Hello,

We are a young company that fits hospitals with pneumatic tube networks. Two hospitals are waiting for their first systems. We need a sorter for the plant room: carriers arrive on six tubes from above and leave by six tubes below, any inlet to any outlet. After the two pilots we expect 40 units a year, and details will change as we learn.

The tube is PVC, 110 mm outside with a 2.3 mm wall. Carriers are 380 mm long, 86 mm in the body with two 104 mm bands, and weigh up to 4 kg. Up to eight queue on each inlet, in the storage tube above your unit. They reach the queue at 1.6 m/s at most. The unit must read each waiting carrier's radio tag and manage one transfer every 10 seconds, about 1,000 a day. A power cut must not let the queue fall.

With doors shut it may be 2,600 mm long, 700 deep and 2,400 high, and weigh 300 kg. Our bends need the outlets at least 700 mm above the floor. It has to come in through a doorway 900 wide and 2,000 high, in a few large pieces. Someone leaning on it with 400 N at 1.6 m must not tip it.

The room is dry, 10 to 40 °C and locked; only technicians enter. There is 230 V, of which you may use 450 W, and no compressed air. We want an emergency stop and a mains switch on the unit. One technician should be able to put right a fault on one line in half an hour without disturbing the others.

We can pay 18,000 euros a unit. The maker is a small special-machine builder with two fitters for this job. It can afford a few small tools, but no large moulds.

Regards,
Head of product

---

**What the queue and the carriers ask**

Eight carriers of 4 kg weigh 8 × 4 × 9.81 = 314 N. Stacked they are 3,040 mm tall, so the queue stays in the storage tubes and the unit holds only its foot. Each line must therefore hold 314 N without power, let one carrier go, and read its tag while it waits.

**One shuttle under a straight row**

Fixed switches would need five two-way diverters per inlet, 30 in all, before any tube is laid. That doesn't fit the price. A turret needs one drive, but its gates can only draw outward. With ports 216 mm apart on a ring and gates reaching 200 mm, it is 2 × (216 + 200) = 832 mm across, too much for the 700 allowed.

I choose six inlets in a row, one shuttle below them and six funnels under that. It takes 14 drives: six feed wheels, seven gates and one travel axis. The pitch is 216 mm because a gate is 144 wide and its sensor board ends 138 from the tube's axis. That leaves 6 mm to the next gate.

The heights stack up from the outlets at 790 mm. The funnels end at 860, and the shuttle's tube runs to 1,312, 8 mm under the upper deck. A carrier in the shuttle ends 19 mm below the tube's mouth.

**Singling out carriers that touch**

Two blades per line would be the obvious lock, but stacked carriers leave no gap for the upper blade. Instead a rubber-tyred wheel, 140 × 42 mm, reaches through a window in the tube and presses the lowest carrier against the far wall.

The wheel sits on a free rocker whose pivot is 41 mm below and 135 mm in front of the contact. The queue's own weight draws the wheel in. With the tyre hardly squeezed and no help from the wall, 314 N gives a thrust of 314 × 135 / 41 = 1,030 N, and the wheel grips a carrier's body at any friction above 41 / 135 = 0.30. A band pushes the rocker out, and there it needs about 0.4. At the full radius this asks 314 × 0.07 = 22 N m, against 23 rated. The motor's self-locking worm holds the queue without a brake.

The wheel lowers the queue at 65 mm/s. A released carrier falls 117 mm onto the gate and trips a switch that stops the wheel. The ring antenna sits on the tube at the waiting carrier's height.

The thrust acts 34.5 mm beside the middle of the motor bracket's web and twists it with 36 N m. The web is 5 mm stainless sheet, and its top edge is folded into a brace welded along the rocker's bar. The rocker turns on 8 mm pins in polymer bushes. A tension spring bears its weight when no carrier is there.

An open housing would let a hand between wheel and tube, where 1,030 N draw it in. Fixed sheets of 1.5 mm aluminium therefore close its front, rear and left side, each on four M4 screws, and the folded side cover its right.

**Gates that carry one carrier**

Each gate is a 3 mm blade in acetal guides, moved 120 mm by a 60 mm crank. Both ends are dead centres, so the blade needs no brake. Even if the friction above and below the blade adds up to 1, one carrier asks 39.2 N × 0.06 m = 2.35 N m, against 5 rated. A whole queue would ask 19 N m, which is why the wheel has to hold it.

On a line's gate a carrier lands with 4 × 9.81 × 0.117 = 4.6 J; I allow 6. Into the shuttle it drops 423 mm, which would be 16.6 J in free fall. The air trapped in the shuttle's tube has to slow it to the same 6 J, and that is to be tested. The blade is spring-hard 301 stainless steel, since soft sheet would take a set.

**Travel along the row**

The ports span 1,080 mm. A belt axis lies behind the funnels. A size 15 profile rail guides the shuttle there, and a polyamide roller carries its front on a laminate strip.

A 200 W servo with an 8:1 gearbox turns a pulley of 155 mm circumference: 3,000 / 8 × 0.155 = 58 m/min, or 0.97 m/s. It gives 0.64 × 8 × 0.9 / 0.0247 = 187 N. Shuttle and carrier, estimated at 17 kg, need 34 N for 2 m/s², plus drag. A smaller motor may do later.

**Frame, decks and the doorway**

A welded frame would need a large jig and new drawings for each change. Slotted 50 mm aluminium profile is sawn, drilled and screwed, and its slots take every later bracket. The decks are 10 mm phenolic laminate, about 18 kg for both.

The tubes butt at 1,561 mm, so a line's weight runs down into the upper deck, while the top rail steadies the separators. With about 134 N of equipment per line, the deck sees (314 + 134) × 300 / 4 over a section of 108 × 10² / 6, or 19 MPa beside a port.

With separators, cabinet and duct off, the frame is 1,653 mm high and passes the door.

Unanchored, 230 kg on feet 350 mm apart resists 2,256 × 0.175 = 395 N m. The lean gives 400 × 1.6 = 640 N m and would tip it. Four brackets therefore tie the posts to the floor. If someone leans near one end, a single corner lifts with up to 640 / 0.35 = 1,830 N, less about 430 N of weight, or 1,400 N.

**Making 40 a year without large tools**

- Profiles and bars are sawn and drilled in jigs.
- Decks, gate bodies and housing plates are routed, so their outlines can change between batches.
- Brackets, covers and sleeves are laser cut and folded.
- Shafts, axles, wheels and funnels are turned.
- The special tools are small: a mould for the tyre, a broach for the wheel, and dies for the axis channel and the acetal guide.

Motors, gearbox, rail, belt, sensors, cabinet and energy chain are bought.

**Wiring and the moving cable**

Mains enters the cabinet at the left end, which carries the isolator and the stop button. The stop opens a safety relay that removes the motors' 24 V and the servo's torque. A duct along the rear edge of the upper deck takes 24 V and a data bus to a board on each line's gate. Earth leads on the lower tube sleeves drain static.

The shuttle's cable runs in a chain of 100 mm bend radius, fixed up to the middle of its travel. It needs 580 + 314 + 62 = 956 mm of free length and has 33 × 30 = 990.

**Assembly and service**

The fitters slide the lower frame members down the posts' slots, lowest first, and lay the lower deck. Belt axis and shuttle, built on the bench, go in from above before the upper beams and deck close the frame. Gates and separators are also bench-built units and come next, then cabinet, ducts and chain.

A gate sits on two pins in notches open to the rear. With its sleeve slid down clear of the joint, and its leads, board and four screws off, it slides out to the front while a fork holds the queue. The blade must be empty first, since a carrier on it reaches 155 mm above the tube joint. Each line needs such a fork, which goes through the storage tube under a carrier's band, at a height to be worked out. With the carriers below it let down, a slipping tyre can't drop any on the technician's hands.

Through the open port a hand would reach the shuttle's way. Each unit therefore comes with a lid of 3 mm steel, cut to the gate's outline and pin notches. Four M4 x 12 screws hold it in the gate's threads and end 1 mm inside the 10 mm deck, clear of the shuttle. While the port is open, the stop stays pressed and the other lines wait.

**Check against the brief**

Four changes are still open, and the model that follows doesn't have them: the fork, the hand drives, the higher rocker pivot and the panels round the shuttle's way. All of them hold up its release. The lid for an open port is settled but isn't in the model either, and must be drawn before release.

- Six inlets to six outlets, 110 mm tube, 380 mm carriers: met. Carriers of 4 kg: not shown for their landing in the shuttle. The speed that the air leaves them must be worked out from the gap round their bands, then tested; above 6 J the blade needs a cushion or more thickness.
- Eight queued, held without power: missed for a tyre below about 0.4 friction, which can slip on a band. By calculation a clean tyre holds them, with only 4 % torque in hand at full radius. Squeezing the tyre and riding over the bands may raise the thrust to about 1,600 N, an estimate. To be tested, also with arrivals at 1.6 m/s.
- Tag reading: to be tested.
- One transfer in 10 s: two longest runs of 1.6 s, four gate strokes of 1 s and about 1 s of falling make 8.2 s. To be tested.
- 1,000 transfers a day: the shuttle's gate motor runs about 200 hours a year. Life to be tested.
- Size: met at 2,333 × 620 × 2,125 mm over handles and brackets, door shut. The open door needs another 600 mm behind the cabinet.
- Outlets: met at 790 mm.
- Mass: met at an estimated 230 kg; to be weighed.
- Doorway: met, with the frame 440 mm wide over its feet and 1,653 high, against 900 and 2,000.
- Leaning load: not shown. The 1,400 N at a corner must still be set against the anchor's permitted pull, with the bracket's lever on it, and against the grip of the bracket's two M8 screws along the post's slot.
- 450 W: not shown; to be measured. Shuttle, one gate, two wheels and controls would add up to about 440 W before losses. The controller therefore runs one wheel at a time, which saves 24 × 3.3 = 79 W and leaves 200 W for the servo and 161 W at 24 V. With 80 % efficiency assumed for the servo and 90 % for the power supply, that makes 200 / 0.8 + 161 / 0.9 = 429 W, too close on assumed figures. The controller must therefore also keep the gates still while the shuttle travels, which saves 24 × 2.3 / 0.9 = 61 W and is already so in the 8.2 s. A carrier then takes 380 / 65 = 5.8 s, to be tested within the 10 s.
- Stop, mains switch, no compressed air: met.
- Dry room, 10 to 40 °C: tyre grip to be tested at both ends. The heat in the cabinet at 40 °C has to be worked out against its devices' limits.
- Fault on one line put right in half an hour: to be tested for a gate with an empty blade. Without disturbing the others: missed, since they wait while its port is open. The buyer has to be asked whether they may wait until the lid is on; if not, the deck needs a slide that shuts the port as the gate leaves. Missed when a gate sticks shut under a carrier, or a feed wheel fails with a queue on it, because nothing else holds those carriers. The fork will bear the queue, but a dead wheel can't lower a band onto it or let down the carriers below. Feed and gate motors therefore need a hand drive, which also lets the carrier on a stuck gate into the shuttle. To be worked out are a second shaft end on both motors and a way for its key: the feed motor ends 35 mm above the housing's bottom plate, and the gate motor points at the duct.
- 18,000 euros: not costed. The single shuttle, undriven rockers, stock profile and small tools serve it.

Two hazards stay open. A dirty tyre below about 0.4 friction can slip on a band, and a full queue on a gate would stall its motor. A slip drops the queue, so the rocker's pivot must sit higher, by what tests with dirty tyres ask; this raises the thrust, for which bracket, pins and tube must be checked again. The shuttle has no guards and relies on the locked room. It can crush a hand, so its guarding is missed: panels with switches in the stop circuit must close off its way. To be worked out are their distance from the shuttle, whose front screws pass 17 mm before the frame, their place beside the leads at the rear, the switches' wiring, and how the gaps beside the lower deck are closed. The chain's free runs hang unsupported over up to 640 mm, so it is ordered as self-supporting over 700 mm.

design.py (build123d, millimetres) builds the pieces and their assembly, and ends with product, the parts list, where each made piece names the folder of its shop programs. Its other words: bodies: what moves as one, the first standing still; joins: how the copies of a body hold; joints: a tree, each at 0 in the pose drawn; stops: copies that meet at the end of a range; loops: pins that close a linkage; couples: gears, screws, belts and cables; springs: their two ends; cables: drawn only; order: each copy with the way it comes from, and how far; show: about six seconds of the product at work; stands: false if it is held, hung or bolted down; mounted: what a wall, door or bench holds; bends: pressed aside as the other moves; part_of: the larger machine; carries: the load of its use; yearly: how many are made in a year; spec: the ratings, loads, sizes and flows of such a product; drives: what moves each axis; tools: tool points with their payload. Part 1 of 5:

FILE: design.py
"""Linear transfer unit for a pneumatic tube network: six inlets, one shuttle, six outlets."""

import math

from build123d import *


X, Y, Z = Vector(1, 0, 0), Vector(0, 1, 0), Vector(0, 0, 1)
CUT = Mode.SUBTRACT

# ---- System tube 110 x 2.3 and the row of ports
TUBE_D, TUBE_WALL = 110, 2.3
TUBE_BORE = TUBE_D - 2 * TUBE_WALL
SOCKET_D = TUBE_D + 0.2  # cemented socket for the system tube
PORT_D = TUBE_D - 2
POD_L = 380  # the longest carrier: 4 kg, body 86 across, two bands of 104
LINES, LINE_PITCH = 6, 216
LENGTH, DEPTH = 1920, 400
ROW_Y = DEPTH / 2
LINE_X = [LENGTH / 2 + (k - (LINES - 1) / 2) * LINE_PITCH for k in range(LINES)]

# ---- Frame of 50 series profile; slot 10 takes M8 hammer nuts
GRID = 50
HALF = GRID / 2
SLOTS = {  # half of a slot, as (half width, depth), by the size of the profile
    50: [(5.1, 0), (5.1, 5), (10, 5), (10, 12.5), (7, 15.5)],
    30: [(4.1, 0), (4.1, 2.2), (8, 2.2), (8, 5.5), (4.5, 9)],
    20: [(2.6, 0), (2.6, 1.8), (5.5, 1.8), (5.5, 3.3), (2.8, 6)],
}
CORES = {50: 8.5, 30: 5, 20: 4.2}
CORNERS = {50: 2.5, 30: 2, 20: 1.5}
PROFILE_WALL = 2
LIP = SLOTS[50][1][1]
POST_Z, FRAME_TOP = 70, 1320
LONG, SHORT = LENGTH - 2 * GRID, DEPTH - 2 * GRID
BOTTOM_RAIL_Z, MIDDLE_RAIL_Z, LOWER_BEAM_Z, UPPER_BEAM_Z = 95, 553, 740, 1270  # middles of the members
LEFT_BEAM_Z, RIGHT_RAIL_Z, RIGHT_BEAM_Z = 660, 635, 790
UPRIGHT_Y, TOP_RAIL_Z = 115, 1628
UPRIGHT_H = TOP_RAIL_Z - HALF - FRAME_TOP
BARREL_D, BARREL_L, BARREL_AT = 17, 36, 25
KEY_HOLE = 8  # for the key that tightens a central screw
GUSSET_W, GUSSET_T = 42, 6
GUSSETS = {"Gusset": (43, 27), "Large gusset": (80, 50)}  # leg, place of the screw
FOOT_D, FOOT_STEM, LEVELLING = 90, 100, 8
BRACKET_H, BRACKET_REACH, BRACKET_W, BRACKET_T = 205, 87, 48, 3
BRACKET_BOLTS_Z, ANCHOR_AT = (138, 178), 58
SIDE_BOLTS_Z, FRONT_BOLTS_Z = (591, 637, 683, 729), (628, 688)  # for joining a further row

# ---- Decks and funnels
DECK_T, STRIP_T = 10, 6
LOWER_TOP = LOWER_BEAM_Z + GRID
DECK_X0, DECK_X1 = 195, 1750
STRIP_SCREWS_X, DECK_SCREWS_X = (240, 760, 1300, 1830), (300, 960, 1620)
UPPER_SCREWS_X, DUCT_SCREWS_X = (200, 1750), (120, 960, 1800)
FUNNEL_D, FUNNEL_RIM, FUNNEL_NECK, FUNNEL_H, FUNNEL_SPIGOT = 122, 142, 35, 60, 118
FUNNEL_SEAT = FUNNEL_SPIGOT + 0.2
GATE_Z = FRAME_TOP + DECK_T

# ---- Gate, about the axis of its tube; the blade draws back toward -y
GATE_HALF, GATE_FRONT, GATE_REAR, GATE_H, GATE_CHAMFER = 72, -200, 72, 26, 1
GATE_SCREWS = [(-67.5, 60), (67.5, 60), (67.5, -140), (-67.5, -165)]
GATE_PINS, GATE_PIN_H = [(-40, 69), (40, 69)], 4  # they centre the gate on its port
ROOM_HALF, ROOM_FRONT, ROOM_REAR, ROOM_H, ROOM_PLAY = 63, -197, 63, 16, 0.2
BLADE_HALF, BLADE_FRONT, BLADE_REAR, BLADE_T, BLADE_Z = 60, -76, 62, 3, 3
BLADE_NOSE, BLADE_BEVEL = 0.5, 23  # thickness left at the leading edge, angle of its bevel
GUIDE_W, GUIDE_GROOVE, GUIDE_PLAY, GUIDE_SCREW_AT = 6, 3.25, 0.3, 16
CRANK_AT, CRANK_R, CRANK_T, CRANK_Z, CRANK_PLAY = (-44, -124), 60, 8, 7, 0.2
PIN_D, PIN_L, ROLLER_D, ROLLER_W, ROLLER_PLAY = 6, 14, 13, 5, 0.25  # the crank pin and its 686 bearing
TUBE_SEAT, LIP_RING_D, LIP_SEAT, LIP_SQUEEZE = 6, 112, 2, 0.4
GATE_SENSORS = [(49, 55), (49, -191)]  # shut, open
SENSOR_GAP, SENSOR_L = 1, 38  # the gap is set by the sensor's thread
SENSOR_SEAT = GATE_H - BLADE_Z - BLADE_T - SENSOR_GAP
SWITCH_D, SWITCH_H, LOWER_SWITCH_Z, LOWER_SWITCH_TURN = 46, 22, 1390, 45

# ---- Worm gearmotor of the gates
SHAFT_D, SHAFT_L, SHAFT_FLAT = 10, 31, 3.5  # two flats
WORM_OFFSET, WORM_Z, CAN_D, CAN_Y = 28, -24, 40, (38, 104)
MOTOR_BOLT_R, MOTOR_SPACER = 22, 12
MOTOR_BOLTS = [(MOTOR_BOLT_R * math.cos(math.radians(a)), MOTOR_BOLT_R * math.sin(math.radians(a))) for a in (60, 180, 300)]
MOTOR_PLUG = (14, 30, -36)

# ---- Gearmotor of the feed wheels: x toward the front, y down, z along its shaft
FEED_SHAFT_D, FEED_SHAFT_FLAT, FEED_PILOT_D, FEED_PILOT_L, FEED_BOLT_R = 14, 5.5, 24, 8, 24
FEED_BOLTS = [(FEED_BOLT_R * math.cos(math.radians(a)), FEED_BOLT_R * math.sin(math.radians(a))) for a in (60, 180, 300)]
FEED_CASE_D, FEED_CASE_L, FEED_CAN_AT, FEED_CAN_D, FEED_CAN_Y = 66, 44, (14, -28), 48, (30, 106)
FEED_PLUG = (-20, 42, -36)

# ---- Boards, about the axis of their tube
BOARD_T, BOARD_SPACER, SENSOR_BOARD_SPACER = 1.6, 25, 6
GATE_BOARD = [(-70, -198), (34, -198), (34, -166), (42, -158), (42, -76), (-10, -76), (-10, -158), (-70, -158)]
GATE_BOARD_HOLES = [(-50, -168), (4, -172), (22, -86)]
GATE_PLUGS = {"supply": (23, -182), "gate motor": (-3, -148), "separator motor": (-3, -132), "upper switch": (-4, -114),
              "shut": (36, -134), "open": (36, -149), "ribbon": (35, -110), "mouth": (-4, -100), "outlet": (-4, -86)}
SENSOR_BOARD = [(78, -195), (138, -195), (138, -135), (78, -135)]
SENSOR_BOARD_HOLES = [(85, -165), (131, -165)]
SENSOR_PLUGS = {"ribbon": (97, -176), "antenna": (114, -180), "lower switch": (125, -144)}

# ---- Sleeves and inlet tubes
SLEEVE_H, SLEEVE_T, SLEEVE_GAP, SLEEVE_REACH = 110, 1, 4, 84
SLEEVE_BOLT_X, SLEEVE_BOLTS_Z = 71, (22, 88)
BAR_W, BAR_T, NUT_BAR_T = 22, 4, 8
TUBE_JOINT_Z = 1561
ANTENNA_Z, ANTENNA_H = 1622, 26

# ---- Separator, about the axis of its tube
HOUSING_X, HOUSING_Y, HOUSING_Z, PLATE_T = (-100, 79), (-210, 90), (1659, 2015), 15
HOUSING_POST = 20
HOUSING_POSTS = [(x, y) for y in (-197, 77) for x in (-76, 54)]
HOUSING_H = HOUSING_Z[1] - HOUSING_Z[0]
INNER_H = HOUSING_H - 2 * PLATE_T
SEPARATOR_TUBE_L = HOUSING_Z[1] + SLEEVE_H / 2 - TUBE_JOINT_Z
WINDOW_W, WINDOW_Z = 52, (1738, 1886)
UPPER_SWITCH_Z = 1962
TIE_Z, TIE_W, BAND_TURN = 1896, 4, 35
COVER_T, COVER_SCREW_X = 1, 66
WHEEL_COVER_W, WHEEL_COVER_T, WHEEL_COVER_SCREWS_X, LEFT_COVER_SCREWS_Y = 157, 1.5, (-60.5, 17.5), (-120, 30)
CLIP_T, CLIP_W, CLIPS_Z, RIVETS_Y = 0.8, 18, (1728, 1948), (-190, -180)
CLIP_GAP, CLIP_FLANK = 1, 35  # its leg's room beside the post, and the angle of its barb
ANGLE_W, ANGLE_T, ANGLE_BOLT, ANGLE_SCREWS = 100, 4, 30, [(-35, -160), (35, -160)]
LEAD_HOLE, LEAD_HOLE_D = (-72, -30), 16
PIVOT_Y, PIVOT_Z, ROCKER_SWING = -177, 1792, 15  # the rocker swings so far each way
WHEEL_Y, WHEEL_Z, WHEEL_D, WHEEL_W, TYRE_T = -109, 1833, 140, 42, 25
WHEEL_TURNS = (0, 0, 240, 0, 120, 120)
HUB_D, HUB_L, HUB_PLAY, WHEEL_HOLE_D = 32, 8, 0.1, 14
AXLE_D, AXLE_FLANGE_D, AXLE_FLANGE_T, AXLE_BUSH_D, AXLE_BUSH_L = 25, 64, 8, 28, 30
ROCKER_BAR, ROCKER_BAR_WALL, ROCKER_BAR_R, BAR_Y, BAR_Z, PLUG_WELD_D = 25, 3, 4, -148, 1917, 14
ARM_T, ARM_R, ARM_BACK, ARM_PLAY, ARM_VENT_D = 6, 9, 8, 0.5, 6
PIVOT_D, PIVOT_L, BUSH_D, BUSH_FLANGE = 8, 18, 10, 1
HANGER_T, HANGER_W, HANGER_OVER = 10, 20, 10
WEB_X, WEB_T, WEB_FOOT_Z, TENON_H = -32, 5, 1728, 13
WEB_PROUD = 2  # the bracket's front flange stands before the bar, so that its bend clears the motor
BRACE_DEEP, BRACE_WIDE, TENON_HEAD = 40, 36, 6
BUFFER_AT, BUFFER_D, BUFFER_H, BUFFER_STUD, TAB_Z, TAB_W = (-50, -73), 25, 15, 30, 1733, 22
SPRING_AT, SPRING_PIN_Z, SPRING_PIN_D, SPRING_PIN_L, SPRING_NECK = (70, -153), 1872, 6, 20, 4.2
ANCHOR_HEAD, ANCHOR_EYE, ANCHOR_EYE_D = 4, 8, 4.2
SPRING_WIRE, SPRING_D, SPRING_COILS, SPRING_FREE = 1.8, 13, 34, 79

# ---- Belt axis, about its middle line
AXIS_Y, AXIS_Z, AXIS_SIZE, AXIS_X = 320, 837, 60, (173, 1747)
CHANNEL_HALF, CHANNEL_FLOOR, RETURN_Z = 21, -14, (-27, -21)
PORT_Y, PORT_Z, END_PIN_Z = 25.5, 24, 14
AXIS_FEET_X, AXIS_FOOT_W, AXIS_FOOT_Y, AXIS_FOOT_SCREW = [x - 35 for x in LINE_X[1::2]], 30, (293, 388), 19
END_L, END_H, PULLEY_IN, END_ROOM, END_WALL = 75, 70, 35, 53, 15
END_SCREWS = [(x, z) for x in (-20, 20) for z in (-31, 31)]
END_FEET = [(-32, -5), (-32, 15)]
COVER_PINS = [(-33, 0), (28, 31)]  # they hold the two bearing seats in line
PULLEY_X = (AXIS_X[0] - PULLEY_IN, AXIS_X[1] + PULLEY_IN)
PULLEY_D, PULLEY_W, PULLEY_TEETH, BELT_PITCH, BELT_W, BELT_T = 48, 28, 31, 5, 16, 1.5  # AT5
PULLEY_FLANGE_D, PULLEY_HUB_D = 52, 30
TOOTH_W, TOOTH_H, TOOTH_L, TOOTH_FLANK, GRIP_TEETH, GRIP_X = 2.5, 1.3, 19, 30, 8, -50  # grooves that hold the belt's ends, at their floor
TENSION_L, TENSION_W, TENSION_H, TOOTH_PLATE_T, TENSION_TRAVEL = 40, 30, 15, 8, 5
TENSION_Z, TENSION_SEAT = 9, -24
TENSION_SCREWS = [(x, y) for x in (10, 30) for y in (-11.5, 11.5)]
BEARING_BORE, BEARING_D, BEARING_W, BEARING_RELIEF, RELIEF_DEPTH, HOUSING_WEB = 12, 28, 8, 22, 2, 4  # 6001
BEARING_SEAT, BEARING_PLAY = BEARING_D + 0.01, 0.3  # H7, and the shaft's end play
PULLEY_SEAT, STUB_D, STUB_END, COUPLING_HUB = 15, 11, 46, 14
PULLEY_KEY, STUB_KEY = (5, 20, 3), (4, 12, 2.5)  # DIN 6885 A: width, length, depth in the shaft
RAIL_X, RAIL_W, RAIL_H, RAIL_SINK, RAIL_SCREWS_X = (270, 1650), 15, 12.5, 5.3, range(300, 1650, 60)  # size 15 profile rail
BLOCK_AT, BLOCK_HOLES, BLOCK_TOP = 78, 26, CHANNEL_FLOOR + 24
SADDLE_HALF, SADDLE_W, CARRIAGE_TOP = 110, 40, 43
CARRIAGE_SCREWS = [(x, y) for x in (-101, 101) for y in (-14.5, 14.5)]
BLOCK_SCREWS = [(x + a * BLOCK_HOLES / 2, b * BLOCK_HOLES / 2) for x in (-BLOCK_AT, BLOCK_AT) for a in (-1, 1) for b in (-1, 1)]
END_BUFFER_L = RAIL_X[0] - AXIS_X[0]  # from the rail's end to the end block, which takes its load
LIMITS_X, LIMIT_Z = (295, 335, 1625), 15  # left limit, home, right limit
COUPLING_HOUSING_L, GEARBOX_PILOT, GEARBOX_BOLT, GEARBOX_FLANGE, GEARBOX_L, GEAR_RATIO = 53, 40, 28, 8, 62, 8
SERVO_SIZE, SERVO_L, SERVO_BOLT, SERVO_PILOT = 68, 155, 24.75, 50  # four M5 on 70
SUPPORT_W, SUPPORT_T, RIGHT_SUPPORT_Y = 100, 12, 280

# ---- Shuttle, about the axis of its tube
SHUTTLE_X = 1260
TRAVEL = (RAIL_X[0] + SADDLE_HALF - SHUTTLE_X, RAIL_X[1] - SADDLE_HALF - SHUTTLE_X)
BASE_Z, BASE_T, FLOOR_T = AXIS_Z + CARRIAGE_TOP, 15, 12
FLOOR_Z = BASE_Z + BASE_T
BOX_HALF, BOX_Y, BOX_TOP, SKIN_T, SIDE_T, BOX_POST = 87, (-140, 95), 1222, 5, 8, 30
BOX_H = BOX_TOP - FLOOR_Z
POST_X = BOX_HALF - BOX_POST / 2
BOX_POSTS = [(x, y) for x in (-POST_X, POST_X) for y in (BOX_Y[0] + BOX_POST / 2, BOX_Y[1] - BOX_POST / 2)]
BOX_POST_Z = (940, 1027)  # lower ends, left and right
SKIN_SCREWS = [(-POST_X, 967), (-POST_X, 1057), (-POST_X, 1166), (POST_X, 1057), (POST_X, 1166)]
FLOOR_EDGE_X, TOP_EDGE_X, SIDE_EDGE_Y = (-68, 0, 68), (-56, 56), (-95, 45)
FLOOR_NOSE, SHUTTLE_TUBE_TOP, MOUTH = 172, 1312, 1.5
MOUTH_SENSOR_Z, OUTLET_SENSOR_Z = FLOOR_Z + FLOOR_T + BLADE_Z + BLADE_T + POD_L + 10, BASE_Z + BASE_T / 2  # above the longest carrier, and under the floor
LIGHT_SEAT, OUTLET_LEAD_Y = 12, 112  # how far a light sensor stands out of its thread
TUBE_KEEPER_X, TUBE_KEEPER_W, TUBE_KEEPER_T, TUBE_KEEPER_SCREWS = 40, 148, 3, [(50, -66), (50, 66)]
FLOOR_SCREWS = [(-40, -100), (40, -100), (-40, 83), (40, 83)]
BASE_X, BASE_Y, ADAPTER_Y = (-122, 98), (-203, -80), (72, 150)
STIFFENER_T, STIFFENER_Y, STIFFENER_H, STIFFENER_SCREWS_Y = 12, (-155, -80), 125, (-140, -100)
LEG_X, LEG_W, LEG_T, LEG_Z, LEG_SCREW, LEG_BOLT, LEG_BOLT_Z = -8, 80, 15, 815, 25, 11.5, 834
CARRIER_L, CARRIER_T, CARRIER_Z, CARRIER_H = 105, 20, 809, 35
FLAG_W, FLAG_T, FLAG_Z = 40, 6, (796, 856)
RUNNER_D, RUNNER_W = 30, 14
RUNNER_Z = LOWER_TOP + DECK_T + STRIP_T + RUNNER_D / 2
CHAIN_ARM_X, CHAIN_ARM_W, CHAIN_ARM_T, CHAIN_ARM_SCREWS_X = (10, 205), 40, 8, (40, 72)
CHAIN_BLOCK_H, CHAIN_END_LINKS = 26, 2  # the links that are screwed to the block, at its left end

# ---- Energy chain, ducts and cabinet
CHAIN_Y, CHAIN_W, CHAIN_H, CHAIN_PITCH, CHAIN_WALL = 332, 30, 24, 30, 3
CHAIN_R, CHAIN_FREE_LINKS = 100, 33  # its bend radius, and the links between its fixed and its moving end
CHAIN_X = (100, 1030)  # the fixed length; it ends over the middle of the moving end's travel
CHAIN_BRACKET_T, CHAIN_SCREW_PITCH = 5, 10 * CHAIN_PITCH
CHAIN_Z = UPPER_BEAM_Z - GRID - CHAIN_BRACKET_T - CHAIN_H / 2
CHAIN_END = (SHUTTLE_X + CHAIN_ARM_X[0] + CHAIN_END_LINKS * CHAIN_PITCH, FLOOR_Z + CHAIN_ARM_T + CHAIN_BLOCK_H + CHAIN_H / 2)
CHAIN_STRAND_LINKS = 8
DUCT_X, DUCT_Y, DUCT_W, DUCT_H, DUCT_WALL, DUCT_PITCH, DUCT_SLOT = (-235, 1935), DEPTH - HALF, 40, 58, 1.5, 10, 4.5
DUCT_INLET_X, DUCT_OUTLET = -150, 100  # a finger is broken out this far to the right of each line
RISER, RISER_Z, RISER_SCREWS = 25, (885, 1165), (30, 250)
CABINET_D, CABINET_W, CABINET_H, CABINET_WALL, CABINET_AT, DOOR_D = 281, 600, 800, 1.5, (0, -20, 525), 15
VENTS_X, VENT_Z, VENT_D = (-181, -89), 1266, 50
CABINET_BOLTS_Z, KEYHOLE_D, KEYHOLE_DROP = (565, 1195), 18, 16  # the upper two in keyholes
CABINET_BOLTS = [(y, z) for z in CABINET_BOLTS_Z for y in (HALF, DEPTH - HALF)]
PANEL_Y, PANEL_Z, PANEL_T, PANEL_STAND = (15, 545), (590, 1150), 2, 12
PANEL_STUDS = [(y, z) for y in (35, 525) for z in (610, 1130)]
DIN_Y, DIN_Z, DIN_SCREWS_Y = (60, 500), (1000, 760), (70, 490)  # rail 35 x 7.5 to IEC 60715
CABINET_STUD, DOOR_STUD, FRAME_STUD_Z, STUD_L = (-200, 880), (520, 900), 1120, 14  # M8, for the earth wires alone
DEVICES = {  # rail, place along it, width, height, depth
    "Breaker": (0, 110, 36, 85, 70), "Power supply": (0, 190, 60, 125, 120), "Safety relay": (0, 270, 45, 100, 110),
    "Controller": (0, 350, 90, 100, 65), "Terminal block": (0, 440, 70, 60, 45),
    "Mains filter": (1, 130, 50, 110, 75), "Servo drive": (1, 300, 55, 170, 140), "Mains terminals": (1, 430, 70, 60, 45)}
BACK_GLANDS = [(y, 1190) for y in (240, 270, 300, 330, 430)]
MAINS_GLAND = (-40, 20)
DOOR_HINGE, DOOR_HINGES_Z, DOOR_LOCKS = (-287, 588), (645, 1205), [(-8, 645), (-8, 1205)]
STOP_AT, ISOLATOR_AT, DOOR_T = (330, 1180), (230, 1050), 2

# ---- Screws
PITCH = {3: 0.5, 4: 0.7, 5: 0.8, 6: 1, 8: 1.25, 10: 1.5, 12: 1.75}
CLEAR = {3: 3.4, 4: 4.5, 5: 5.5, 6: 6.6, 8: 9, 10: 10.5}
CAP_HEAD = {3: 5.5, 4: 7, 5: 8.5, 6: 10, 8: 13}
KEY = {3: 2.5, 4: 3, 5: 4, 6: 5, 8: 6}
SMALL_KEY = {3: 2, 4: 2.5, 5: 3, 6: 4, 8: 5, 10: 6}
SPANNER = {4: 7, 5: 8, 6: 10, 8: 13, 10: 16, 12: 18}
SINK, LEAD_IN = 2.24, 0.5
DOWEL_D, DOWEL_L, DOWEL_HOLE, DOWEL_FIT = 4, 12, 8, 0.02  # its holes are reamed so much under and over

# ======================================================================= Features

HOLES, PANELS, BENDS = [], [], []  # what the piece last built asks of drills, laser and brake


def block(x, y, z, r=0, mode=Mode.ADD):
    """A block between limits, its upright edges rounded by r."""
    with BuildSketch(Plane.XY.offset(z[0])) as base:
        with Locations((sum(x) / 2, sum(y) / 2)):
            RectangleRounded(x[1] - x[0], y[1] - y[0], r) if r else Rectangle(x[1] - x[0], y[1] - y[0])
    extrude(base.sketch, z[1] - z[0], mode=mode)


def opening(x, y, r):
    """A rounded rectangle between limits."""
    with BuildSketch() as shape:
        with Locations((sum(x) / 2, sum(y) / 2)):
            RectangleRounded(x[1] - x[0], y[1] - y[0], r)
    return shape.sketch


def both(half):
    return -half, half


def rods(d, points, way, length, mode=Mode.ADD):
    with Locations(*[Plane(p, z_dir=way).location for p in points]):
        Cylinder(d / 2, length, align=(Align.CENTER, Align.CENTER, Align.MIN), mode=mode)


def disc(d, z, mode=Mode.ADD):
    rods(d, [(0, 0, z[0])], Z, z[1] - z[0], mode)


def outline(points, r=0):
    """A sketch through the points; r rounds its corners."""
    with BuildSketch() as shape:
        with BuildLine():
            Polyline(*points, close=True)
        make_face()
        if r:
            fillet(shape.vertices(), r)
    return Sketch([f if f.normal_at().Z > 0 else -f for f in shape.faces()])


def turned(profile, place=Location(), mode=Mode.ADD):
    """A body of revolution about z, from points (radius, z)."""
    revolve(place * (Plane.XZ * outline(profile)), Axis.Z.located(place), mode=mode)


def prism(sketch, plane, length, mode=Mode.ADD):
    extrude(plane * sketch, length, dir=plane.z_dir, mode=mode)


def hexagon(across, z, mode=Mode.ADD):
    with BuildSketch(Plane.XY.offset(z[0])) as base:
        RegularPolygon(across / 2, 6, major_radius=False)
    extrude(base.sketch, z[1] - z[0], mode=mode)


def drill(d, points, way, depth, blind=False, sink=0, counterbore=None, ream=False):
    """Plain holes, blind ones with the drill's point; sink is the diameter of a countersink, counterbore (diameter, depth)."""
    rods(d, points, way, depth, CUT)
    if blind:
        with Locations(*[Plane(Vector(p) + way * depth, z_dir=way).location for p in points]):
            Cone(d / 2, 0, 0.3 * d, align=(Align.CENTER, Align.CENTER, Align.MIN), mode=CUT)
    if sink:
        with Locations(*[Plane(p, z_dir=way).location for p in points]):
            Cone(sink / 2, d / 2, (sink - d) / 2, align=(Align.CENTER, Align.CENTER, Align.MIN), mode=CUT)
    if counterbore:
        rods(counterbore[0], points, way, counterbore[1], CUT)
    HOLES.extend(dict(at=Vector(p), way=way, d=d, depth=depth, blind=blind, sink=sink, counterbore=counterbore, ream=ream, tap=0) for p in points)


def seat(d, points, way, depth):
    """Bores with a lead-in chamfer."""
    rods(d, points, way, depth, CUT)
    with Locations(*[Plane(p, z_dir=way).location for p in points]):
        Cone(d / 2 + LEAD_IN, d / 2, LEAD_IN, align=(Align.CENTER, Align.CENTER, Align.MIN), mode=CUT)


def sunk(m, points, way, depth):
    """Holes for ISO 10642 countersunk screws."""
    drill(CLEAR[m], points, way, depth, sink=SINK * m)


def tap(m, points, way, depth, blind=True, pitch=None):
    """Tapped holes; a blind one is drilled two pitches deeper than its thread."""
    pitch = pitch or PITCH[m]
    core = math.floor((m - pitch) * 10 + 0.51) / 10
    rods(m, points, way, depth, CUT)
    if blind:
        rods(core, points, way, depth + 2 * pitch, CUT)
    HOLES.extend(dict(at=Vector(p), way=way, d=core, depth=depth + 2 * pitch * blind, blind=blind, sink=0, counterbore=None, ream=False,
                      tap=m, thread=depth, pitch=pitch) for p in points)


def panel(plane, sketch, t):
    """A flat of a sheet-metal piece, with its underside on the plane."""
    prism(sketch, plane, t)
    PANELS.append((plane, sketch, t))


def bend(plane, a, b, angle, t, r):
    """Bends the sheet at its edge a-b, upward for a positive angle. Gives the plane of the flange, which lies left of a-b: x along the edge, y away from it."""
    start, end = plane.from_local_coords(a), plane.from_local_coords(b)
    way, up = (end - start).normalized(), plane.z_dir
    hinge = Axis(start + up * (t + r if angle > 0 else -r), way if angle > 0 else -way)
    revolve(Face(Wire.make_polygon([start, end, end + up * t, start + up * t])), hinge, abs(angle))
    turn = lambda v: v.rotate(Axis((0, 0, 0), hinge.direction), abs(angle))
    flange = Plane(hinge.position + turn(start - hinge.position), x_dir=way, z_dir=turn(up))
    BENDS.append((plane, a, b, angle, r, flange))
    return flange


def strip(width, length, holes=(), d=0):
    """A rectangular flat from the origin, with holes."""
    with BuildSketch() as flat:
        Rectangle(width, length, align=Align.MIN)
        if holes:
            with Locations(*holes):
                Circle(d / 2, mode=CUT)
    return flat.sketch


def at_z(points, z):
    return [(x, y, z) for x, y in points]


# ======================================================================= Frame


def profile(size, cells=1):
    """The section of a slotted profile, size wide and cells x size high."""
    half, cores = size / 2, [(k - (cells - 1) / 2) * size for k in range(cells)]
    slot = outline([(half - d, w) for w, d in SLOTS[size]] + [(half - d, -w) for w, d in reversed(SLOTS[size])])
    void = half - SLOTS[size][2][0] - 2 * PROFILE_WALL
    with BuildSketch() as section:
        RectangleRounded(size, size * cells, CORNERS[size])
        with Locations(*[Location((0, y), a) for y in cores for a in (0, 180)], Location((0, cores[-1]), 90), Location((0, cores[0]), -90)):
            add(slot, mode=CUT)
        with Locations(*[(0, y) for y in cores]):
            Circle(CORES[size] / 2, mode=CUT)
        if void >= 3:
            with GridLocations(size - void - 2 * PROFILE_WALL, size * cells - void - 2 * PROFILE_WALL, 2, 2):
                Rectangle(void, void, mode=CUT)
        if cells == 2:
            Rectangle(size - 2 * PROFILE_WALL, 2 * (void + PROFILE_WALL), mode=CUT)
    return section.sketch


def cores_of(cells):
    return (0,) if cells == 1 else both(HALF)


def make_post():
    """Stands on z = 0; the key holes lie behind the central screws of all the members."""
    along = (BOTTOM_RAIL_Z, MIDDLE_RAIL_Z, *(z + c for z in (LOWER_BEAM_Z, UPPER_BEAM_Z) for c in both(HALF)))
    across = (BOTTOM_RAIL_Z, *(z + c for z in (LEFT_BEAM_Z, RIGHT_BEAM_Z, UPPER_BEAM_Z) for c in both(HALF)))
    floor = HALF - SLOTS[GRID][-1][1]
    with BuildPart() as post:
        extrude(profile(GRID), FRAME_TOP - POST_Z)
        drill(KEY_HOLE, [(-floor, 0, z - POST_Z) for z in along], X, 2 * floor)
        drill(KEY_HOLE, [(0, -floor, z - POST_Z) for z in across], Y, 2 * floor)
        tap(12, [(0, 0, 0)], Z, FOOT_STEM - POST_Z + LEVELLING)
    return post.part


def barrel_member(cells, length):
    """Along x; the barrel nuts go in from +y."""
    prism(profile(GRID, cells), Plane.YZ, length)
    for end, way in ((0, X), (length, -X)):
        drill(CLEAR[10], [(end, 0, z) for z in cores_of(cells)], way, 40, blind=True)
        drill(BARREL_D, [(end + way.X * BARREL_AT, HALF, z) for z in cores_of(cells)], -Y, BARREL_L + 2, blind=True)


def make_long_rail():
    with BuildPart() as rail:
        barrel_member(1, LONG)
    return rail.part


def make_long_beam():
    with BuildPart() as beam:
        barrel_member(2, LONG)
    return beam.part


def tapped_member(size, cells, length, m, depth):
    """Along x, its cores tapped at both ends."""
    prism(profile(size, cells), Plane.YZ, length)
    for end, way in ((0, X), (length, -X)):
        tap(m, [(end, 0, z) for z in cores_of(cells)], way, depth)


def make_end_rail():
    with BuildPart() as rail:
        tapped_member(GRID, 1, SHORT, 10, 38)
    return rail.part


def make_end_beam():
    floor = GRID - SLOTS[GRID][-1][1]
    with BuildPart() as beam:
        barrel_member(2, SHORT)
        drill(KEY_HOLE, [(UPRIGHT_Y - GRID, 0, floor)], -Z, 2 * floor)
    return beam.part


def make_upright():
    with BuildPart() as upright:
        tapped_member(GRID, 1, UPRIGHT_H, 10, 38)
    return upright.part


def make_top_rail():
    floor = HALF - SLOTS[GRID][-1][1]
    with BuildPart() as rail:
        prism(profile(GRID), Plane.YZ, LENGTH)
        drill(KEY_HOLE, [(x, 0, floor) for x in (HALF, LENGTH - HALF)], -Z, 2 * floor)
    return rail.part


def make_floor_bracket():
    """The post's face is x = 0; three flanges fold toward -y."""
    t, r = BRACKET_T, BRACKET_T
    edge, leg = t + r, BRACKET_W - t - r
    heel, toe = Vector(edge, 47), Vector(31, edge)
    slant = (heel - toe).normalized()
    with BuildPart() as bracket:
        panel(Plane.XZ, outline([(edge, BRACKET_H), tuple(heel)[:2], tuple(toe)[:2], (BRACKET_REACH, edge), (BRACKET_REACH, 30), (16, BRACKET_H)]), t)
        back = bend(Plane.XZ, (edge, heel.Y + 2), (edge, BRACKET_H), 90, t, r)
        panel(back, strip(BRACKET_H - heel.Y - 2, leg, [(z - heel.Y - 2, BRACKET_W - HALF - edge) for z in BRACKET_BOLTS_Z], CLEAR[8]), t)
        sole = bend(Plane.XZ, (BRACKET_REACH, edge), (toe.X + 2, edge), 90, t, r)
        panel(sole, strip(BRACKET_REACH - toe.X - 2, leg, [(BRACKET_REACH - ANCHOR_AT, BRACKET_W - HALF - edge)], 11), t)
        brace = bend(Plane.XZ, tuple(toe + slant * 2)[:2], tuple(heel - slant * 2)[:2], 90, t, r)
        panel(brace, strip((heel - toe).length - 4, leg), t)
    return bracket.part


# ======================================================================= Decks


def ports(z):
    return [(x, ROW_Y, z) for x in LINE_X]


def make_lower_deck():
    shape = [(DECK_X0, 0), (LENGTH - GRID, 0), (LENGTH - GRID, GRID), (DECK_X1, GRID), (DECK_X1, DEPTH), (DECK_X0, DEPTH)]
    with BuildPart() as deck:
        extrude(outline(shape, 6), DECK_T)
        seat(FUNNEL_SEAT, ports(DECK_T), -Z, DECK_T)
        drill(CLEAR[8], [(x, HALF, DECK_T) for x in STRIP_SCREWS_X], -Z, DECK_T)
        sunk(8, [(x, DEPTH - HALF, DECK_T) for x in DECK_SCREWS_X], -Z, DECK_T)
        drill(CLEAR[8], [(x, DEPTH - HALF, DECK_T) for x in AXIS_FEET_X], -Z, DECK_T)
    return deck.part


def make_runner_strip():
    with BuildPart() as runner:
        block((DECK_X0, LENGTH - GRID), (0, GRID), (0, STRIP_T), 6)
        sunk(8, [(x, HALF, STRIP_T) for x in STRIP_SCREWS_X], -Z, STRIP_T)
    return runner.part


def make_upper_deck():
    near, far, wide = UPRIGHT_Y - HALF - 3, UPRIGHT_Y + HALF + 3, GRID + 2
    gusset = far + GUSSETS["Large gusset"][0]
    shape = [(0, 0), (LENGTH, 0), (LENGTH, near), (LENGTH - wide, near), (LENGTH - wide, far), (LENGTH, far), (LENGTH, DEPTH), (0, DEPTH),
             (0, gusset), (wide, gusset), (wide, near), (0, near)]
    on_lines = lambda points: [(x + a, ROW_Y + b, DECK_T) for x in LINE_X for a, b in points]
    with BuildPart() as deck:
        extrude(outline(shape, 5), DECK_T)
        seat(PORT_D, ports(DECK_T), -Z, DECK_T)
        sunk(8, [(x, HALF, DECK_T) for x in UPPER_SCREWS_X], -Z, DECK_T)
        drill(CLEAR[8], [(x, DEPTH - HALF, DECK_T) for x in DUCT_SCREWS_X], -Z, DECK_T)
        tap(4, on_lines(GATE_SCREWS), -Z, DECK_T, blind=False)
        drill(DOWEL_D - DOWEL_FIT, on_lines(GATE_PINS), -Z, DECK_T, ream=True)
        tap(3, on_lines(SENSOR_BOARD_HOLES), -Z, DECK_T, blind=False)
    return deck.part


def funnel_profile():
    """Outside and inside, from the rim down. The socket below takes the 110 system tube."""
    outside = [(FUNNEL_RIM / 2, FUNNEL_H), (FUNNEL_RIM / 2, FUNNEL_H - 1), (FUNNEL_D / 2, FUNNEL_NECK), (FUNNEL_D / 2, 0),
               (FUNNEL_SPIGOT / 2, 0), (FUNNEL_SPIGOT / 2, 0.5 - DECK_T), (FUNNEL_SPIGOT / 2 - 0.5, -DECK_T)]
    inside = [(FUNNEL_RIM / 2 - 3, FUNNEL_H), (TUBE_BORE / 2, 24), (TUBE_BORE / 2, 18), (SOCKET_D / 2, 18), (SOCKET_D / 2, -DECK_T)]
    return outside, inside


def make_funnel():
    outside, inside = funnel_profile()
    with BuildPart() as funnel:
        turned(outside + inside[::-1])
    return funnel.part


def end_feet(side):
    """Where an end block of the belt axis is screwed down; side 0 is the left."""
    return [(PULLEY_X[side] + x * (1 - 2 * side), AXIS_Y + y) for x, y in END_FEET]


LEFT_SUPPORT_SCREWS = [(GRID + SUPPORT_W / 2, y) for y in (HALF, DEPTH - HALF)]
RIGHT_SUPPORT_SCREWS = [(LENGTH - GRID - x, DEPTH - HALF) for x in (20, SUPPORT_W - 20)]


def axis_support(x, y, screws, side):
    with BuildPart() as support:
        block((x, x + SUPPORT_W), (y, DEPTH), (0, SUPPORT_T), 2)
        sunk(8, at_z(screws, SUPPORT_T), -Z, SUPPORT_T)
        drill(CLEAR[6], at_z(end_feet(side), SUPPORT_T), -Z, SUPPORT_T)
    return support.part


def make_left_support():
    return axis_support(GRID, 0, LEFT_SUPPORT_SCREWS, 0)


def make_right_support():
    return axis_support(LENGTH - GRID - SUPPORT_W, RIGHT_SUPPORT_Y, RIGHT_SUPPORT_SCREWS, 1)


AXIS_FOOT_T = AXIS_Z - AXIS_SIZE / 2 - LOWER_TOP - DECK_T


def make_axis_foot():
    """It fills the gap between deck and belt axis, and ties the axis to the rear beam."""
    with BuildPart() as foot:
        block(both(AXIS_FOOT_W / 2), AXIS_FOOT_Y, (0, AXIS_FOOT_T))
        sunk(8, [(0, DEPTH - HALF, AXIS_FOOT_T)], -Z, AXIS_FOOT_T)
        sunk(4, [(0, AXIS_Y + y, 0) for y in both(AXIS_FOOT_SCREW)], Z, AXIS_FOOT_T)
    return foot.part


# ======================================================================= Gate

GATE_MOTOR_BOLTS = [(CRANK_AT[0] - x, CRANK_AT[1] + y) for x, y in MOTOR_BOLTS]
GUIDE_Y = (ROOM_FRONT + 5, ROOM_REAR - 5)
GUIDE_SCREWS = [(x, y) for x in both(ROOM_HALF - GUIDE_W / 2) for y in (GUIDE_Y[0] + GUIDE_SCREW_AT, GUIDE_Y[1] - GUIDE_SCREW_AT)]


def gate_outline():
    return opening(both(GATE_HALF), (GATE_FRONT, GATE_REAR), 4)


def blade_room():
    with BuildSketch() as room:
        with Locations((0, (ROOM_FRONT + ROOM_REAR) / 2)):
            RectangleRounded(2 * (ROOM_HALF + ROOM_PLAY), ROOM_REAR - ROOM_FRONT, 4.5)
    return room.sketch


def pin_notches():
    """Open to the rear, so that a whole gate slides out to the front once its sleeve, its board and four screws are off."""
    half = DOWEL_D / 2 + 0.05
    return [opening((x - half, x + half), (y - half, GATE_REAR + DOWEL_D), DOWEL_D / 2) for x, y in GATE_PINS]


def make_gate_body():
    """Hollow from below; the deck closes it."""
    with BuildPart() as body:
        extrude(gate_outline(), GATE_H)
        chamfer(body.edges().group_by(Axis.Z)[-1], GATE_CHAMFER)
        extrude(blade_room(), ROOM_H, mode=CUT)
        chamfer(body.faces().sort_by(Axis.Z)[0].inner_wires()[0].edges(), LEAD_IN)
        for notch in pin_notches():
            extrude(notch, GATE_PIN_H + 0.5, mode=CUT)
        disc(TUBE_BORE, (ROOM_H, GATE_H), CUT)
        seat(SOCKET_D, [(0, 0, GATE_H)], -Z, TUBE_SEAT)
        disc(LIP_RING_D, (ROOM_H, ROOM_H + LIP_SEAT), CUT)
        wall = GATE_H - ROOM_H
        drill(SHAFT_D + 2, [(*CRANK_AT, GATE_H)], -Z, wall)
        sunk(5, at_z(GATE_MOTOR_BOLTS, ROOM_H), Z, wall)
        drill(CLEAR[4], at_z(GATE_SCREWS, GATE_H), -Z, GATE_H)
        sunk(3, at_z(GUIDE_SCREWS, GATE_H), -Z, wall)
        tap(3, at_z(GATE_BOARD_HOLES, GATE_H), -Z, wall, blind=False)
        tap(8, at_z(GATE_SENSORS, GATE_H), -Z, wall, blind=False, pitch=1)
    return body.part


def guide_section():
    """x = 0 is the back, which lies against the wall of the body."""
    back, top = GUIDE_W - GUIDE_GROOVE, BLADE_Z + BLADE_T + GUIDE_PLAY
    return outline([(0, 0), (GUIDE_W, 0), (GUIDE_W, BLADE_Z), (back, BLADE_Z), (back, top), (GUIDE_W, top), (GUIDE_W, ROOM_H), (0, ROOM_H)])


def make_blade_guide():
    length = GUIDE_Y[1] - GUIDE_Y[0]
    with BuildPart() as guide:
        prism(guide_section(), Plane.XZ, length)
        tap(3, [(GUIDE_W / 2, -y, ROOM_H) for y in (GUIDE_SCREW_AT, length - GUIDE_SCREW_AT)], -Z, 7)
    return guide.part


def make_blade():
    """Spring-hard: a carrier lands on it with 6 J at most, from the wheel or on the air in the shuttle's tube, which is 550 MPa.
    Its nose passes 2.1 under the free lip of the ring."""
    bevel_l = (BLADE_T - BLADE_NOSE) / math.tan(math.radians(BLADE_BEVEL))
    with BuildPart() as blade:
        with BuildSketch():
            with Locations((0, (BLADE_FRONT + BLADE_REAR) / 2)):
                RectangleRounded(2 * BLADE_HALF, BLADE_REAR - BLADE_FRONT, 5)
            with Locations((CRANK_AT[0] + CRANK_R / 2, CRANK_AT[1] + CRANK_R)):
                SlotCenterToCenter(CRANK_R + 2, ROLLER_D + ROLLER_PLAY, mode=CUT)
        extrude(amount=BLADE_T)
        bevel = outline([(BLADE_REAR - bevel_l, BLADE_T), (BLADE_REAR, BLADE_NOSE), (BLADE_REAR, BLADE_T)])
        prism(bevel, Plane.YZ.offset(-BLADE_HALF), 2 * BLADE_HALF, CUT)
    return blade.part


def make_crank():
    """Both flats of the shaft carry the torque; the set screw only keeps it at its height."""
    hub, eye = 12, 7
    lean = math.asin((hub - eye) / CRANK_R)
    side = lambda r, y, s: (s * r * math.cos(lean), y + r * math.sin(lean))
    with BuildPart() as crank:
        with BuildSketch():
            with BuildLine():
                ThreePointArc(side(hub, 0, -1), (0, -hub), side(hub, 0, 1))
                Line(side(hub, 0, 1), side(eye, CRANK_R, 1))
                ThreePointArc(side(eye, CRANK_R, 1), (0, CRANK_R + eye), side(eye, CRANK_R, -1))
                Line(side(eye, CRANK_R, -1), side(hub, 0, -1))
            make_face()
            with BuildSketch(mode=Mode.PRIVATE) as bore:
                Circle((SHAFT_D + CRANK_PLAY) / 2)
                Rectangle(2 * SHAFT_D, 2 * SHAFT_FLAT + CRANK_PLAY, mode=Mode.INTERSECT)
            add(bore.sketch_local, mode=CUT)
        extrude(amount=CRANK_T)
        tap(4, [(0, -hub, CRANK_T / 2)], Y, hub - SHAFT_FLAT, blind=False)
        drill(PIN_D - 0.02, [(0, CRANK_R, CRANK_T)], -Z, CRANK_T, ream=True)
    return crank.part


def system_tube(length):
    disc(TUBE_D, (0, length))
    disc(TUBE_BORE, (0, length), CUT)


WAITING_TUBE_Z = GATE_Z + GATE_H - TUBE_SEAT
SHUTTLE_TUBE_Z = FLOOR_Z + FLOOR_T + GATE_H - TUBE_SEAT


def make_waiting_tube():
    with BuildPart() as tube:
        system_tube(TUBE_JOINT_Z - WAITING_TUBE_Z)
        drill(8, [(0, -TUBE_D / 2, LOWER_SWITCH_Z - WAITING_TUBE_Z)], Y, 4)  # the tube switch looks through here
    return tube.part


SHUTTLE_TUBE_L = SHUTTLE_TUBE_TOP - SHUTTLE_TUBE_Z


def make_shuttle_tube():
    """Its chamfered mouth takes a carrier that is 2 off centre."""
    bore = TUBE_BORE / 2
    with BuildPart() as tube:
        system_tube(SHUTTLE_TUBE_L)
        turned([(bore, SHUTTLE_TUBE_L - MOUTH), (bore + MOUTH, SHUTTLE_TUBE_L), (bore, SHUTTLE_TUBE_L)], mode=CUT)
        drill(8, [(0, -TUBE_D / 2, 150)], Y, 4)
        drill(8, [(0, TUBE_D / 2, MOUTH_SENSOR_Z - SHUTTLE_TUBE_Z)], -Y, 4)
    return tube.part


def bare_board(shape, holes):
    with BuildPart() as board:
        extrude(outline(shape, 1), BOARD_T)
        rods(3.2, at_z(holes, 0), Z, BOARD_T, CUT)
    return board.part


def make_gate_board():
    return bare_board(GATE_BOARD, GATE_BOARD_HOLES)


def make_sensor_board():
    return bare_board(SENSOR_BOARD, SENSOR_BOARD_HOLES)

# ======================================================================= Sleeve


def make_sleeve():
    """A split band round the 110 system tube; its two flanges point to +x."""
    t, r, land, bore = SLEEVE_T, 1.5, 1.5, TUBE_D / 2
    turn = math.acos((SLEEVE_GAP / 2 + r + t) / math.hypot(bore + r + t, land)) - math.atan2(land, bore + r + t)
    root = (bore + r + t) * math.sin(turn) + land * math.cos(turn)
    turn, leg = math.degrees(turn), SLEEVE_REACH - root
    onward = lambda plane, y, angle, radius: bend(plane, (0, y), (SLEEVE_H, y), angle, t, radius)
    front = Plane((SLEEVE_REACH, -SLEEVE_GAP / 2, 0), x_dir=Z, z_dir=-Y)
    with BuildPart() as sleeve:
        panel(front, strip(SLEEVE_H, leg, [(z, SLEEVE_REACH - SLEEVE_BOLT_X) for z in SLEEVE_BOLTS_Z], CLEAR[8]), t)
        first = onward(front, leg, turn, r)
        panel(first, strip(SLEEVE_H, land), t)
        second = onward(first, land, -180 - 2 * turn, bore)
        panel(second, strip(SLEEVE_H, land), t)
        rear = onward(second, land, turn, r)
        panel(rear, strip(SLEEVE_H, leg, [(z, SLEEVE_BOLT_X - root) for z in SLEEVE_BOLTS_Z], CLEAR[8]), t)
    return sleeve.part


def make_sleeve_bar():
    with BuildPart() as bar:
        with BuildSketch():
            with Locations((0, SLEEVE_H / 2)):
                RectangleRounded(BAR_W, SLEEVE_H - 4, 2)
                with GridLocations(0, 26, 1, 2):
                    SlotOverall(14, 4, 90, mode=CUT)
            with Locations(*[(0, z) for z in SLEEVE_BOLTS_Z]):
                Circle(CLEAR[8] / 2, mode=CUT)
        extrude(amount=BAR_T)
    return bar.part


def make_sleeve_nut_bar():
    with BuildPart() as bar:
        block(both(BAR_W / 2), (2, SLEEVE_H - 2), (0, NUT_BAR_T), 2)
        tap(8, [(0, z, NUT_BAR_T) for z in SLEEVE_BOLTS_Z], -Z, NUT_BAR_T, blind=False)
    return bar.part


# ======================================================================= Separator

# A rubber wheel reaches through a window in the tube and presses the lowest carrier of the queue against the far wall.
# Carriers reach it at 1.6 m/s at most, on the air in the storage tube above.

HANGERS = [(x - (HOUSING_POST - HANGER_T) / 2, PIVOT_Y) for x, _ in HOUSING_POSTS[:2]]
ARM_OFF = HANGER_T / 2 + ARM_PLAY + BUSH_FLANGE  # from the middle of a hanger to its arm
BAR_X = (HANGERS[0][0] - ARM_OFF, HANGERS[1][0] + ARM_OFF)  # between the arms
INNER_Z = (HOUSING_Z[0] + PLATE_T, HOUSING_Z[1] - PLATE_T)


def housing_plate():
    """The outer face is z = PLATE_T on the top plate and z = 0 on the bottom one."""
    block(HOUSING_X, HOUSING_Y, (0, PLATE_T), 2)
    seat(SOCKET_D, [(0, 0, 0)], Z, PLATE_T)
    tap(4, [(x, HOUSING_Y[1], PLATE_T / 2) for x in (COVER_SCREW_X, *WHEEL_COVER_SCREWS_X)], -Y, 13)
    tap(4, [(x, HOUSING_Y[0], PLATE_T / 2) for x in WHEEL_COVER_SCREWS_X], Y, 13)
    tap(4, [(HOUSING_X[0], y, PLATE_T / 2) for y in LEFT_COVER_SCREWS_Y], X, 13)


def make_top_plate():
    with BuildPart() as plate:
        housing_plate()
        sunk(5, at_z(HOUSING_POSTS, PLATE_T), -Z, PLATE_T)
        tap(5, [(*SPRING_AT, 0)], Z, 11)
    return plate.part


def make_bottom_plate():
    with BuildPart() as plate:
        housing_plate()
        sunk(5, at_z(HOUSING_POSTS, 0), Z, PLATE_T)
        tap(6, at_z(ANGLE_SCREWS, 0), Z, PLATE_T, blind=False)
        sunk(6, at_z(HANGERS, 0), Z, PLATE_T)
        drill(LEAD_HOLE_D, [(*LEAD_HOLE, 0)], Z, PLATE_T)
    return plate.part


def make_housing_post():
    with BuildPart() as post:
        tapped_member(HOUSING_POST, 1, INNER_H, 5, 17)
    return post.part


def make_separator_tube():
    with BuildPart() as tube:
        system_tube(SEPARATOR_TUBE_L)
        prism(tube_window(), Plane.XZ.offset(TUBE_D / 4), TUBE_D / 2, CUT)
        drill(8, [(0, -TUBE_D / 2, UPPER_SWITCH_Z - TUBE_JOINT_Z)], Y, 4)
    return tube.part


def tube_window():
    """For the wheel."""
    return opening(both(WINDOW_W / 2), [z - TUBE_JOINT_Z for z in WINDOW_Z], 5)


def make_side_cover():
    """Its inner face is x = 0; it hooks round the plates' front edges and is screwed to their rear edges."""
    t, r = COVER_T, COVER_T
    depth = HOUSING_Y[1] - HOUSING_Y[0] - 2 * r
    side = Plane((t, HOUSING_Y[1] - r, 0), x_dir=-Y, z_dir=-X)
    with BuildPart() as cover:
        panel(side, strip(depth, HOUSING_H, [(HOUSING_Y[1] - r - y, z - HOUSING_Z[0]) for y in RIVETS_Y for z in CLIPS_Z], 3.2), t)
        panel(bend(side, (depth, HOUSING_H), (depth, 0), 90, t, r), strip(HOUSING_H, 8), t)
        screws = [(z, HOUSING_X[1] - r - COVER_SCREW_X) for z in (PLATE_T / 2, HOUSING_H - PLATE_T / 2)]
        panel(bend(side, (0, 0), (0, HOUSING_H), 90, t, r), strip(HOUSING_H, 20, screws, CLEAR[4]), t)
    return cover.part


def make_wheel_cover():
    """Closes the housing's front or rear, up to the flange of the side cover; its holes are symmetrical, so that it fits both."""
    holes = [(x - HOUSING_X[0], z) for x in WHEEL_COVER_SCREWS_X for z in (PLATE_T / 2, HOUSING_H - PLATE_T / 2)]
    with BuildPart() as cover:
        panel(Plane.XY, strip(WHEEL_COVER_W, HOUSING_H, holes, CLEAR[4]), WHEEL_COVER_T)
    return cover.part


def make_left_cover():
    """Seen from outside; x runs from the rear to the front."""
    holes = [(HOUSING_Y[1] - y, z) for y in LEFT_COVER_SCREWS_Y for z in (PLATE_T / 2, HOUSING_H - PLATE_T / 2)]
    with BuildPart() as cover:
        panel(Plane.XY, strip(HOUSING_Y[1] - HOUSING_Y[0], HOUSING_H, holes, CLEAR[4]), WHEEL_COVER_T)
    return cover.part


def make_cover_clip():
    """Riveted to the cover's outer face, x = 0. It reaches round the cover's edge, and its barb snaps 0.8 behind the lip of the front post's side slot."""
    t, r, tail = CLIP_T, CLIP_T, RIVETS_Y[1] + 8
    (post_x, post_y), (mouth, lip) = HOUSING_POSTS[1], SLOTS[HOUSING_POST][1]
    front, stem = HOUSING_Y[0] - COVER_T - 2, post_y + mouth - 0.1
    reach = HOUSING_X[1] + COVER_T - post_x - HOUSING_POST / 2 - CLIP_GAP
    legs = [(-90, reach - 2 * r - t), (-90, stem - front - 2 * r - t), (90, CLIP_GAP + lip - r - 0.4), (-CLIP_FLANK, t), (2 * CLIP_FLANK, 2 * t)]
    flat, length = Plane((0, tail, -CLIP_W / 2), x_dir=Z, z_dir=X), tail - front - r
    with BuildPart() as clip:
        panel(flat, strip(CLIP_W, length, [(CLIP_W / 2, tail - y) for y in RIVETS_Y], 3.1), t)
        for angle, leg in legs:
            flat, length = bend(flat, (0, length), (CLIP_W, length), angle, t, r), leg
            panel(flat, strip(CLIP_W, length), t)
    return clip.part


RAIL_FACE = UPRIGHT_Y - HALF - ROW_Y


def make_mounting_angle():
    """Its origin is on the face of the top rail, at the height of the slot."""
    t, r = ANGLE_T, ANGLE_T
    rise = HOUSING_Z[0] - TOP_RAIL_Z + HALF - t - r
    leg = Plane((-ANGLE_W / 2, 0, -HALF), x_dir=X, z_dir=-Y)
    with BuildPart() as angle:
        panel(leg, strip(ANGLE_W, rise, [(ANGLE_W / 2 + x, HALF) for x in both(ANGLE_BOLT)], CLEAR[8]), t)
        shelf = bend(leg, (0, rise), (ANGLE_W, rise), 90, t, r)
        panel(shelf, strip(ANGLE_W, 72, [(ANGLE_W / 2 + x, RAIL_FACE - t - r - y) for x, y in ANGLE_SCREWS], CLEAR[6]), t)
    return angle.part


def bar_section():
    with BuildSketch() as section:
        RectangleRounded(ROCKER_BAR, ROCKER_BAR, ROCKER_BAR_R)
        RectangleRounded(ROCKER_BAR - 2 * ROCKER_BAR_WALL, ROCKER_BAR - 2 * ROCKER_BAR_WALL, ROCKER_BAR_R - ROCKER_BAR_WALL, mode=CUT)
    return section.sketch


def make_rocker_bar():
    """The motor bracket's tenon passes through it, and is plug welded at the front."""
    with BuildPart() as bar:
        prism(bar_section(), Plane.YZ, BAR_X[1] - BAR_X[0])
        drill(PLUG_WELD_D, [(WEB_X - WEB_T / 2 - BAR_X[0], -ROCKER_BAR / 2, 0)], Y, ROCKER_BAR)
    return bar.part


def make_rocker_arm():
    """About its pivot: x toward the tube, y up. Its head caps the bar and is welded all round. Both arms have the hole for the spring's pin, so that they are alike."""
    front, under = BAR_Y - PIVOT_Y, BAR_Z - PIVOT_Z
    back, top, r = front + ROCKER_BAR + ARM_BACK, under + ROCKER_BAR, ROCKER_BAR_R
    with BuildPart() as arm:
        with BuildSketch():
            with BuildLine():
                Polyline((-ARM_R, 0), (front - r, under), (front, top - r), (front + r, top), (back, top), (back, under - ARM_BACK), (ARM_R, 0))
                ThreePointArc((ARM_R, 0), (0, -ARM_R), (-ARM_R, 0))
            make_face()
            with Locations((front + ROCKER_BAR / 2, under + ROCKER_BAR / 2)):
                Circle(ARM_VENT_D / 2, mode=CUT)
        extrude(amount=ARM_T, dir=Z)
        drill(BUSH_D, [(0, 0, ARM_T)], -Z, ARM_T, ream=True)
        drill(SPRING_PIN_D, [(SPRING_AT[1] - PIVOT_Y, SPRING_PIN_Z - PIVOT_Z, ARM_T)], -Z, ARM_T, ream=True)
    return arm.part


def make_motor_bracket():
    """About the wheel's axis: x toward the front, y up, z toward the motor. The web is welded under the bar, up its back and through it.
    Its top edge is folded into a brace, which is welded along the bar's back and keeps the overhung wheel from twisting the web."""
    t, r, back = WEB_T, WEB_T, WHEEL_Y - BAR_Y - ROCKER_BAR
    front, top, foot = WHEEL_Y - BAR_Y + WEB_PROUD - t - r, BAR_Z - WHEEL_Z, WEB_FOOT_Z - WHEEL_Z
    low, high = (top + ROCKER_BAR / 2 + s for s in both(TENON_H / 2))
    (tab_rear, tab_front), tab_y = (WHEEL_Y - BUFFER_AT[1] + s for s in both(TAB_W / 2)), TAB_Z - WHEEL_Z + t + r
    rear, leg = -FEED_CASE_D / 2 - 1, front - 10
    tip, fold = back + ROCKER_BAR, top + ROCKER_BAR - t - r
    head = [(front, top), (back, top), (back, low), (tip, low), (tip, high), (tip - TENON_HEAD, high), (tip - TENON_HEAD, fold), (back - BRACE_DEEP, fold)]
    struts = [(rear, 15), (rear, -45), (tab_rear, -78), (tab_rear, tab_y), (tab_front, tab_y), (tab_front, -68), (leg, -98), (leg, foot), (front, foot)]
    with BuildSketch() as web:
        add(outline(head + struts))
        add(outline([(leg, -42), (-25, -42), (-25, -55), (leg, -85)], 3), mode=CUT)
        Circle(FEED_PILOT_D / 2 + 0.2, mode=CUT)
        with Locations(*[(x, -y) for x, y in FEED_BOLTS]):
            Circle(CLEAR[5] / 2, mode=CUT)
    with BuildSketch() as face:
        add(outline([(0, 0), (top - foot, 0), (top - foot, 9), (71, 9), (39, 45), (0, 45)]))
        add(outline([(12, 10), (58, 10), (32, 39), (12, 39)], 4), mode=CUT)
    brace = outline([(0, 0), (BRACE_DEEP, 0), (BRACE_DEEP, BRACE_WIDE), (BRACE_DEEP - 12, BRACE_WIDE), (0, 12)])
    with BuildPart() as bracket:
        panel(Plane.XY, web.sketch, t)
        panel(bend(Plane.XY, (front, top), (front, foot), 90, t, r), face.sketch, t)
        panel(bend(Plane.XY, (tab_front, tab_y), (tab_rear, tab_y), 90, t, r), strip(TAB_W, 16), t)
        panel(bend(Plane.XY, (back - BRACE_DEEP, fold), (back, fold), 90, t, r), brace, t)
        drill(CLEAR[6], [(WHEEL_Y - BUFFER_AT[1], TAB_Z - WHEEL_Z, WEB_X - BUFFER_AT[0])], Y, t)
    return bracket.part


def make_hanger():
    """About its pin, which lies along x. It stands on the bottom plate and leans on a front post, which takes the wheel's thrust."""
    foot = INNER_Z[0] - PIVOT_Z
    with BuildPart() as hanger:
        block(both(HANGER_T / 2), both(HANGER_W / 2), (foot, HANGER_OVER))
        drill(PIVOT_D - 0.03, [(HANGER_T / 2, 0, 0)], -X, HANGER_T, ream=True)
        tap(6, [(0, 0, foot)], Z, 18)
    return hanger.part


SPRING_Z = (SPRING_PIN_Z - (SPRING_NECK + SPRING_WIRE) / 2, INNER_Z[1] - ANCHOR_EYE - 1)  # where its hooks bear
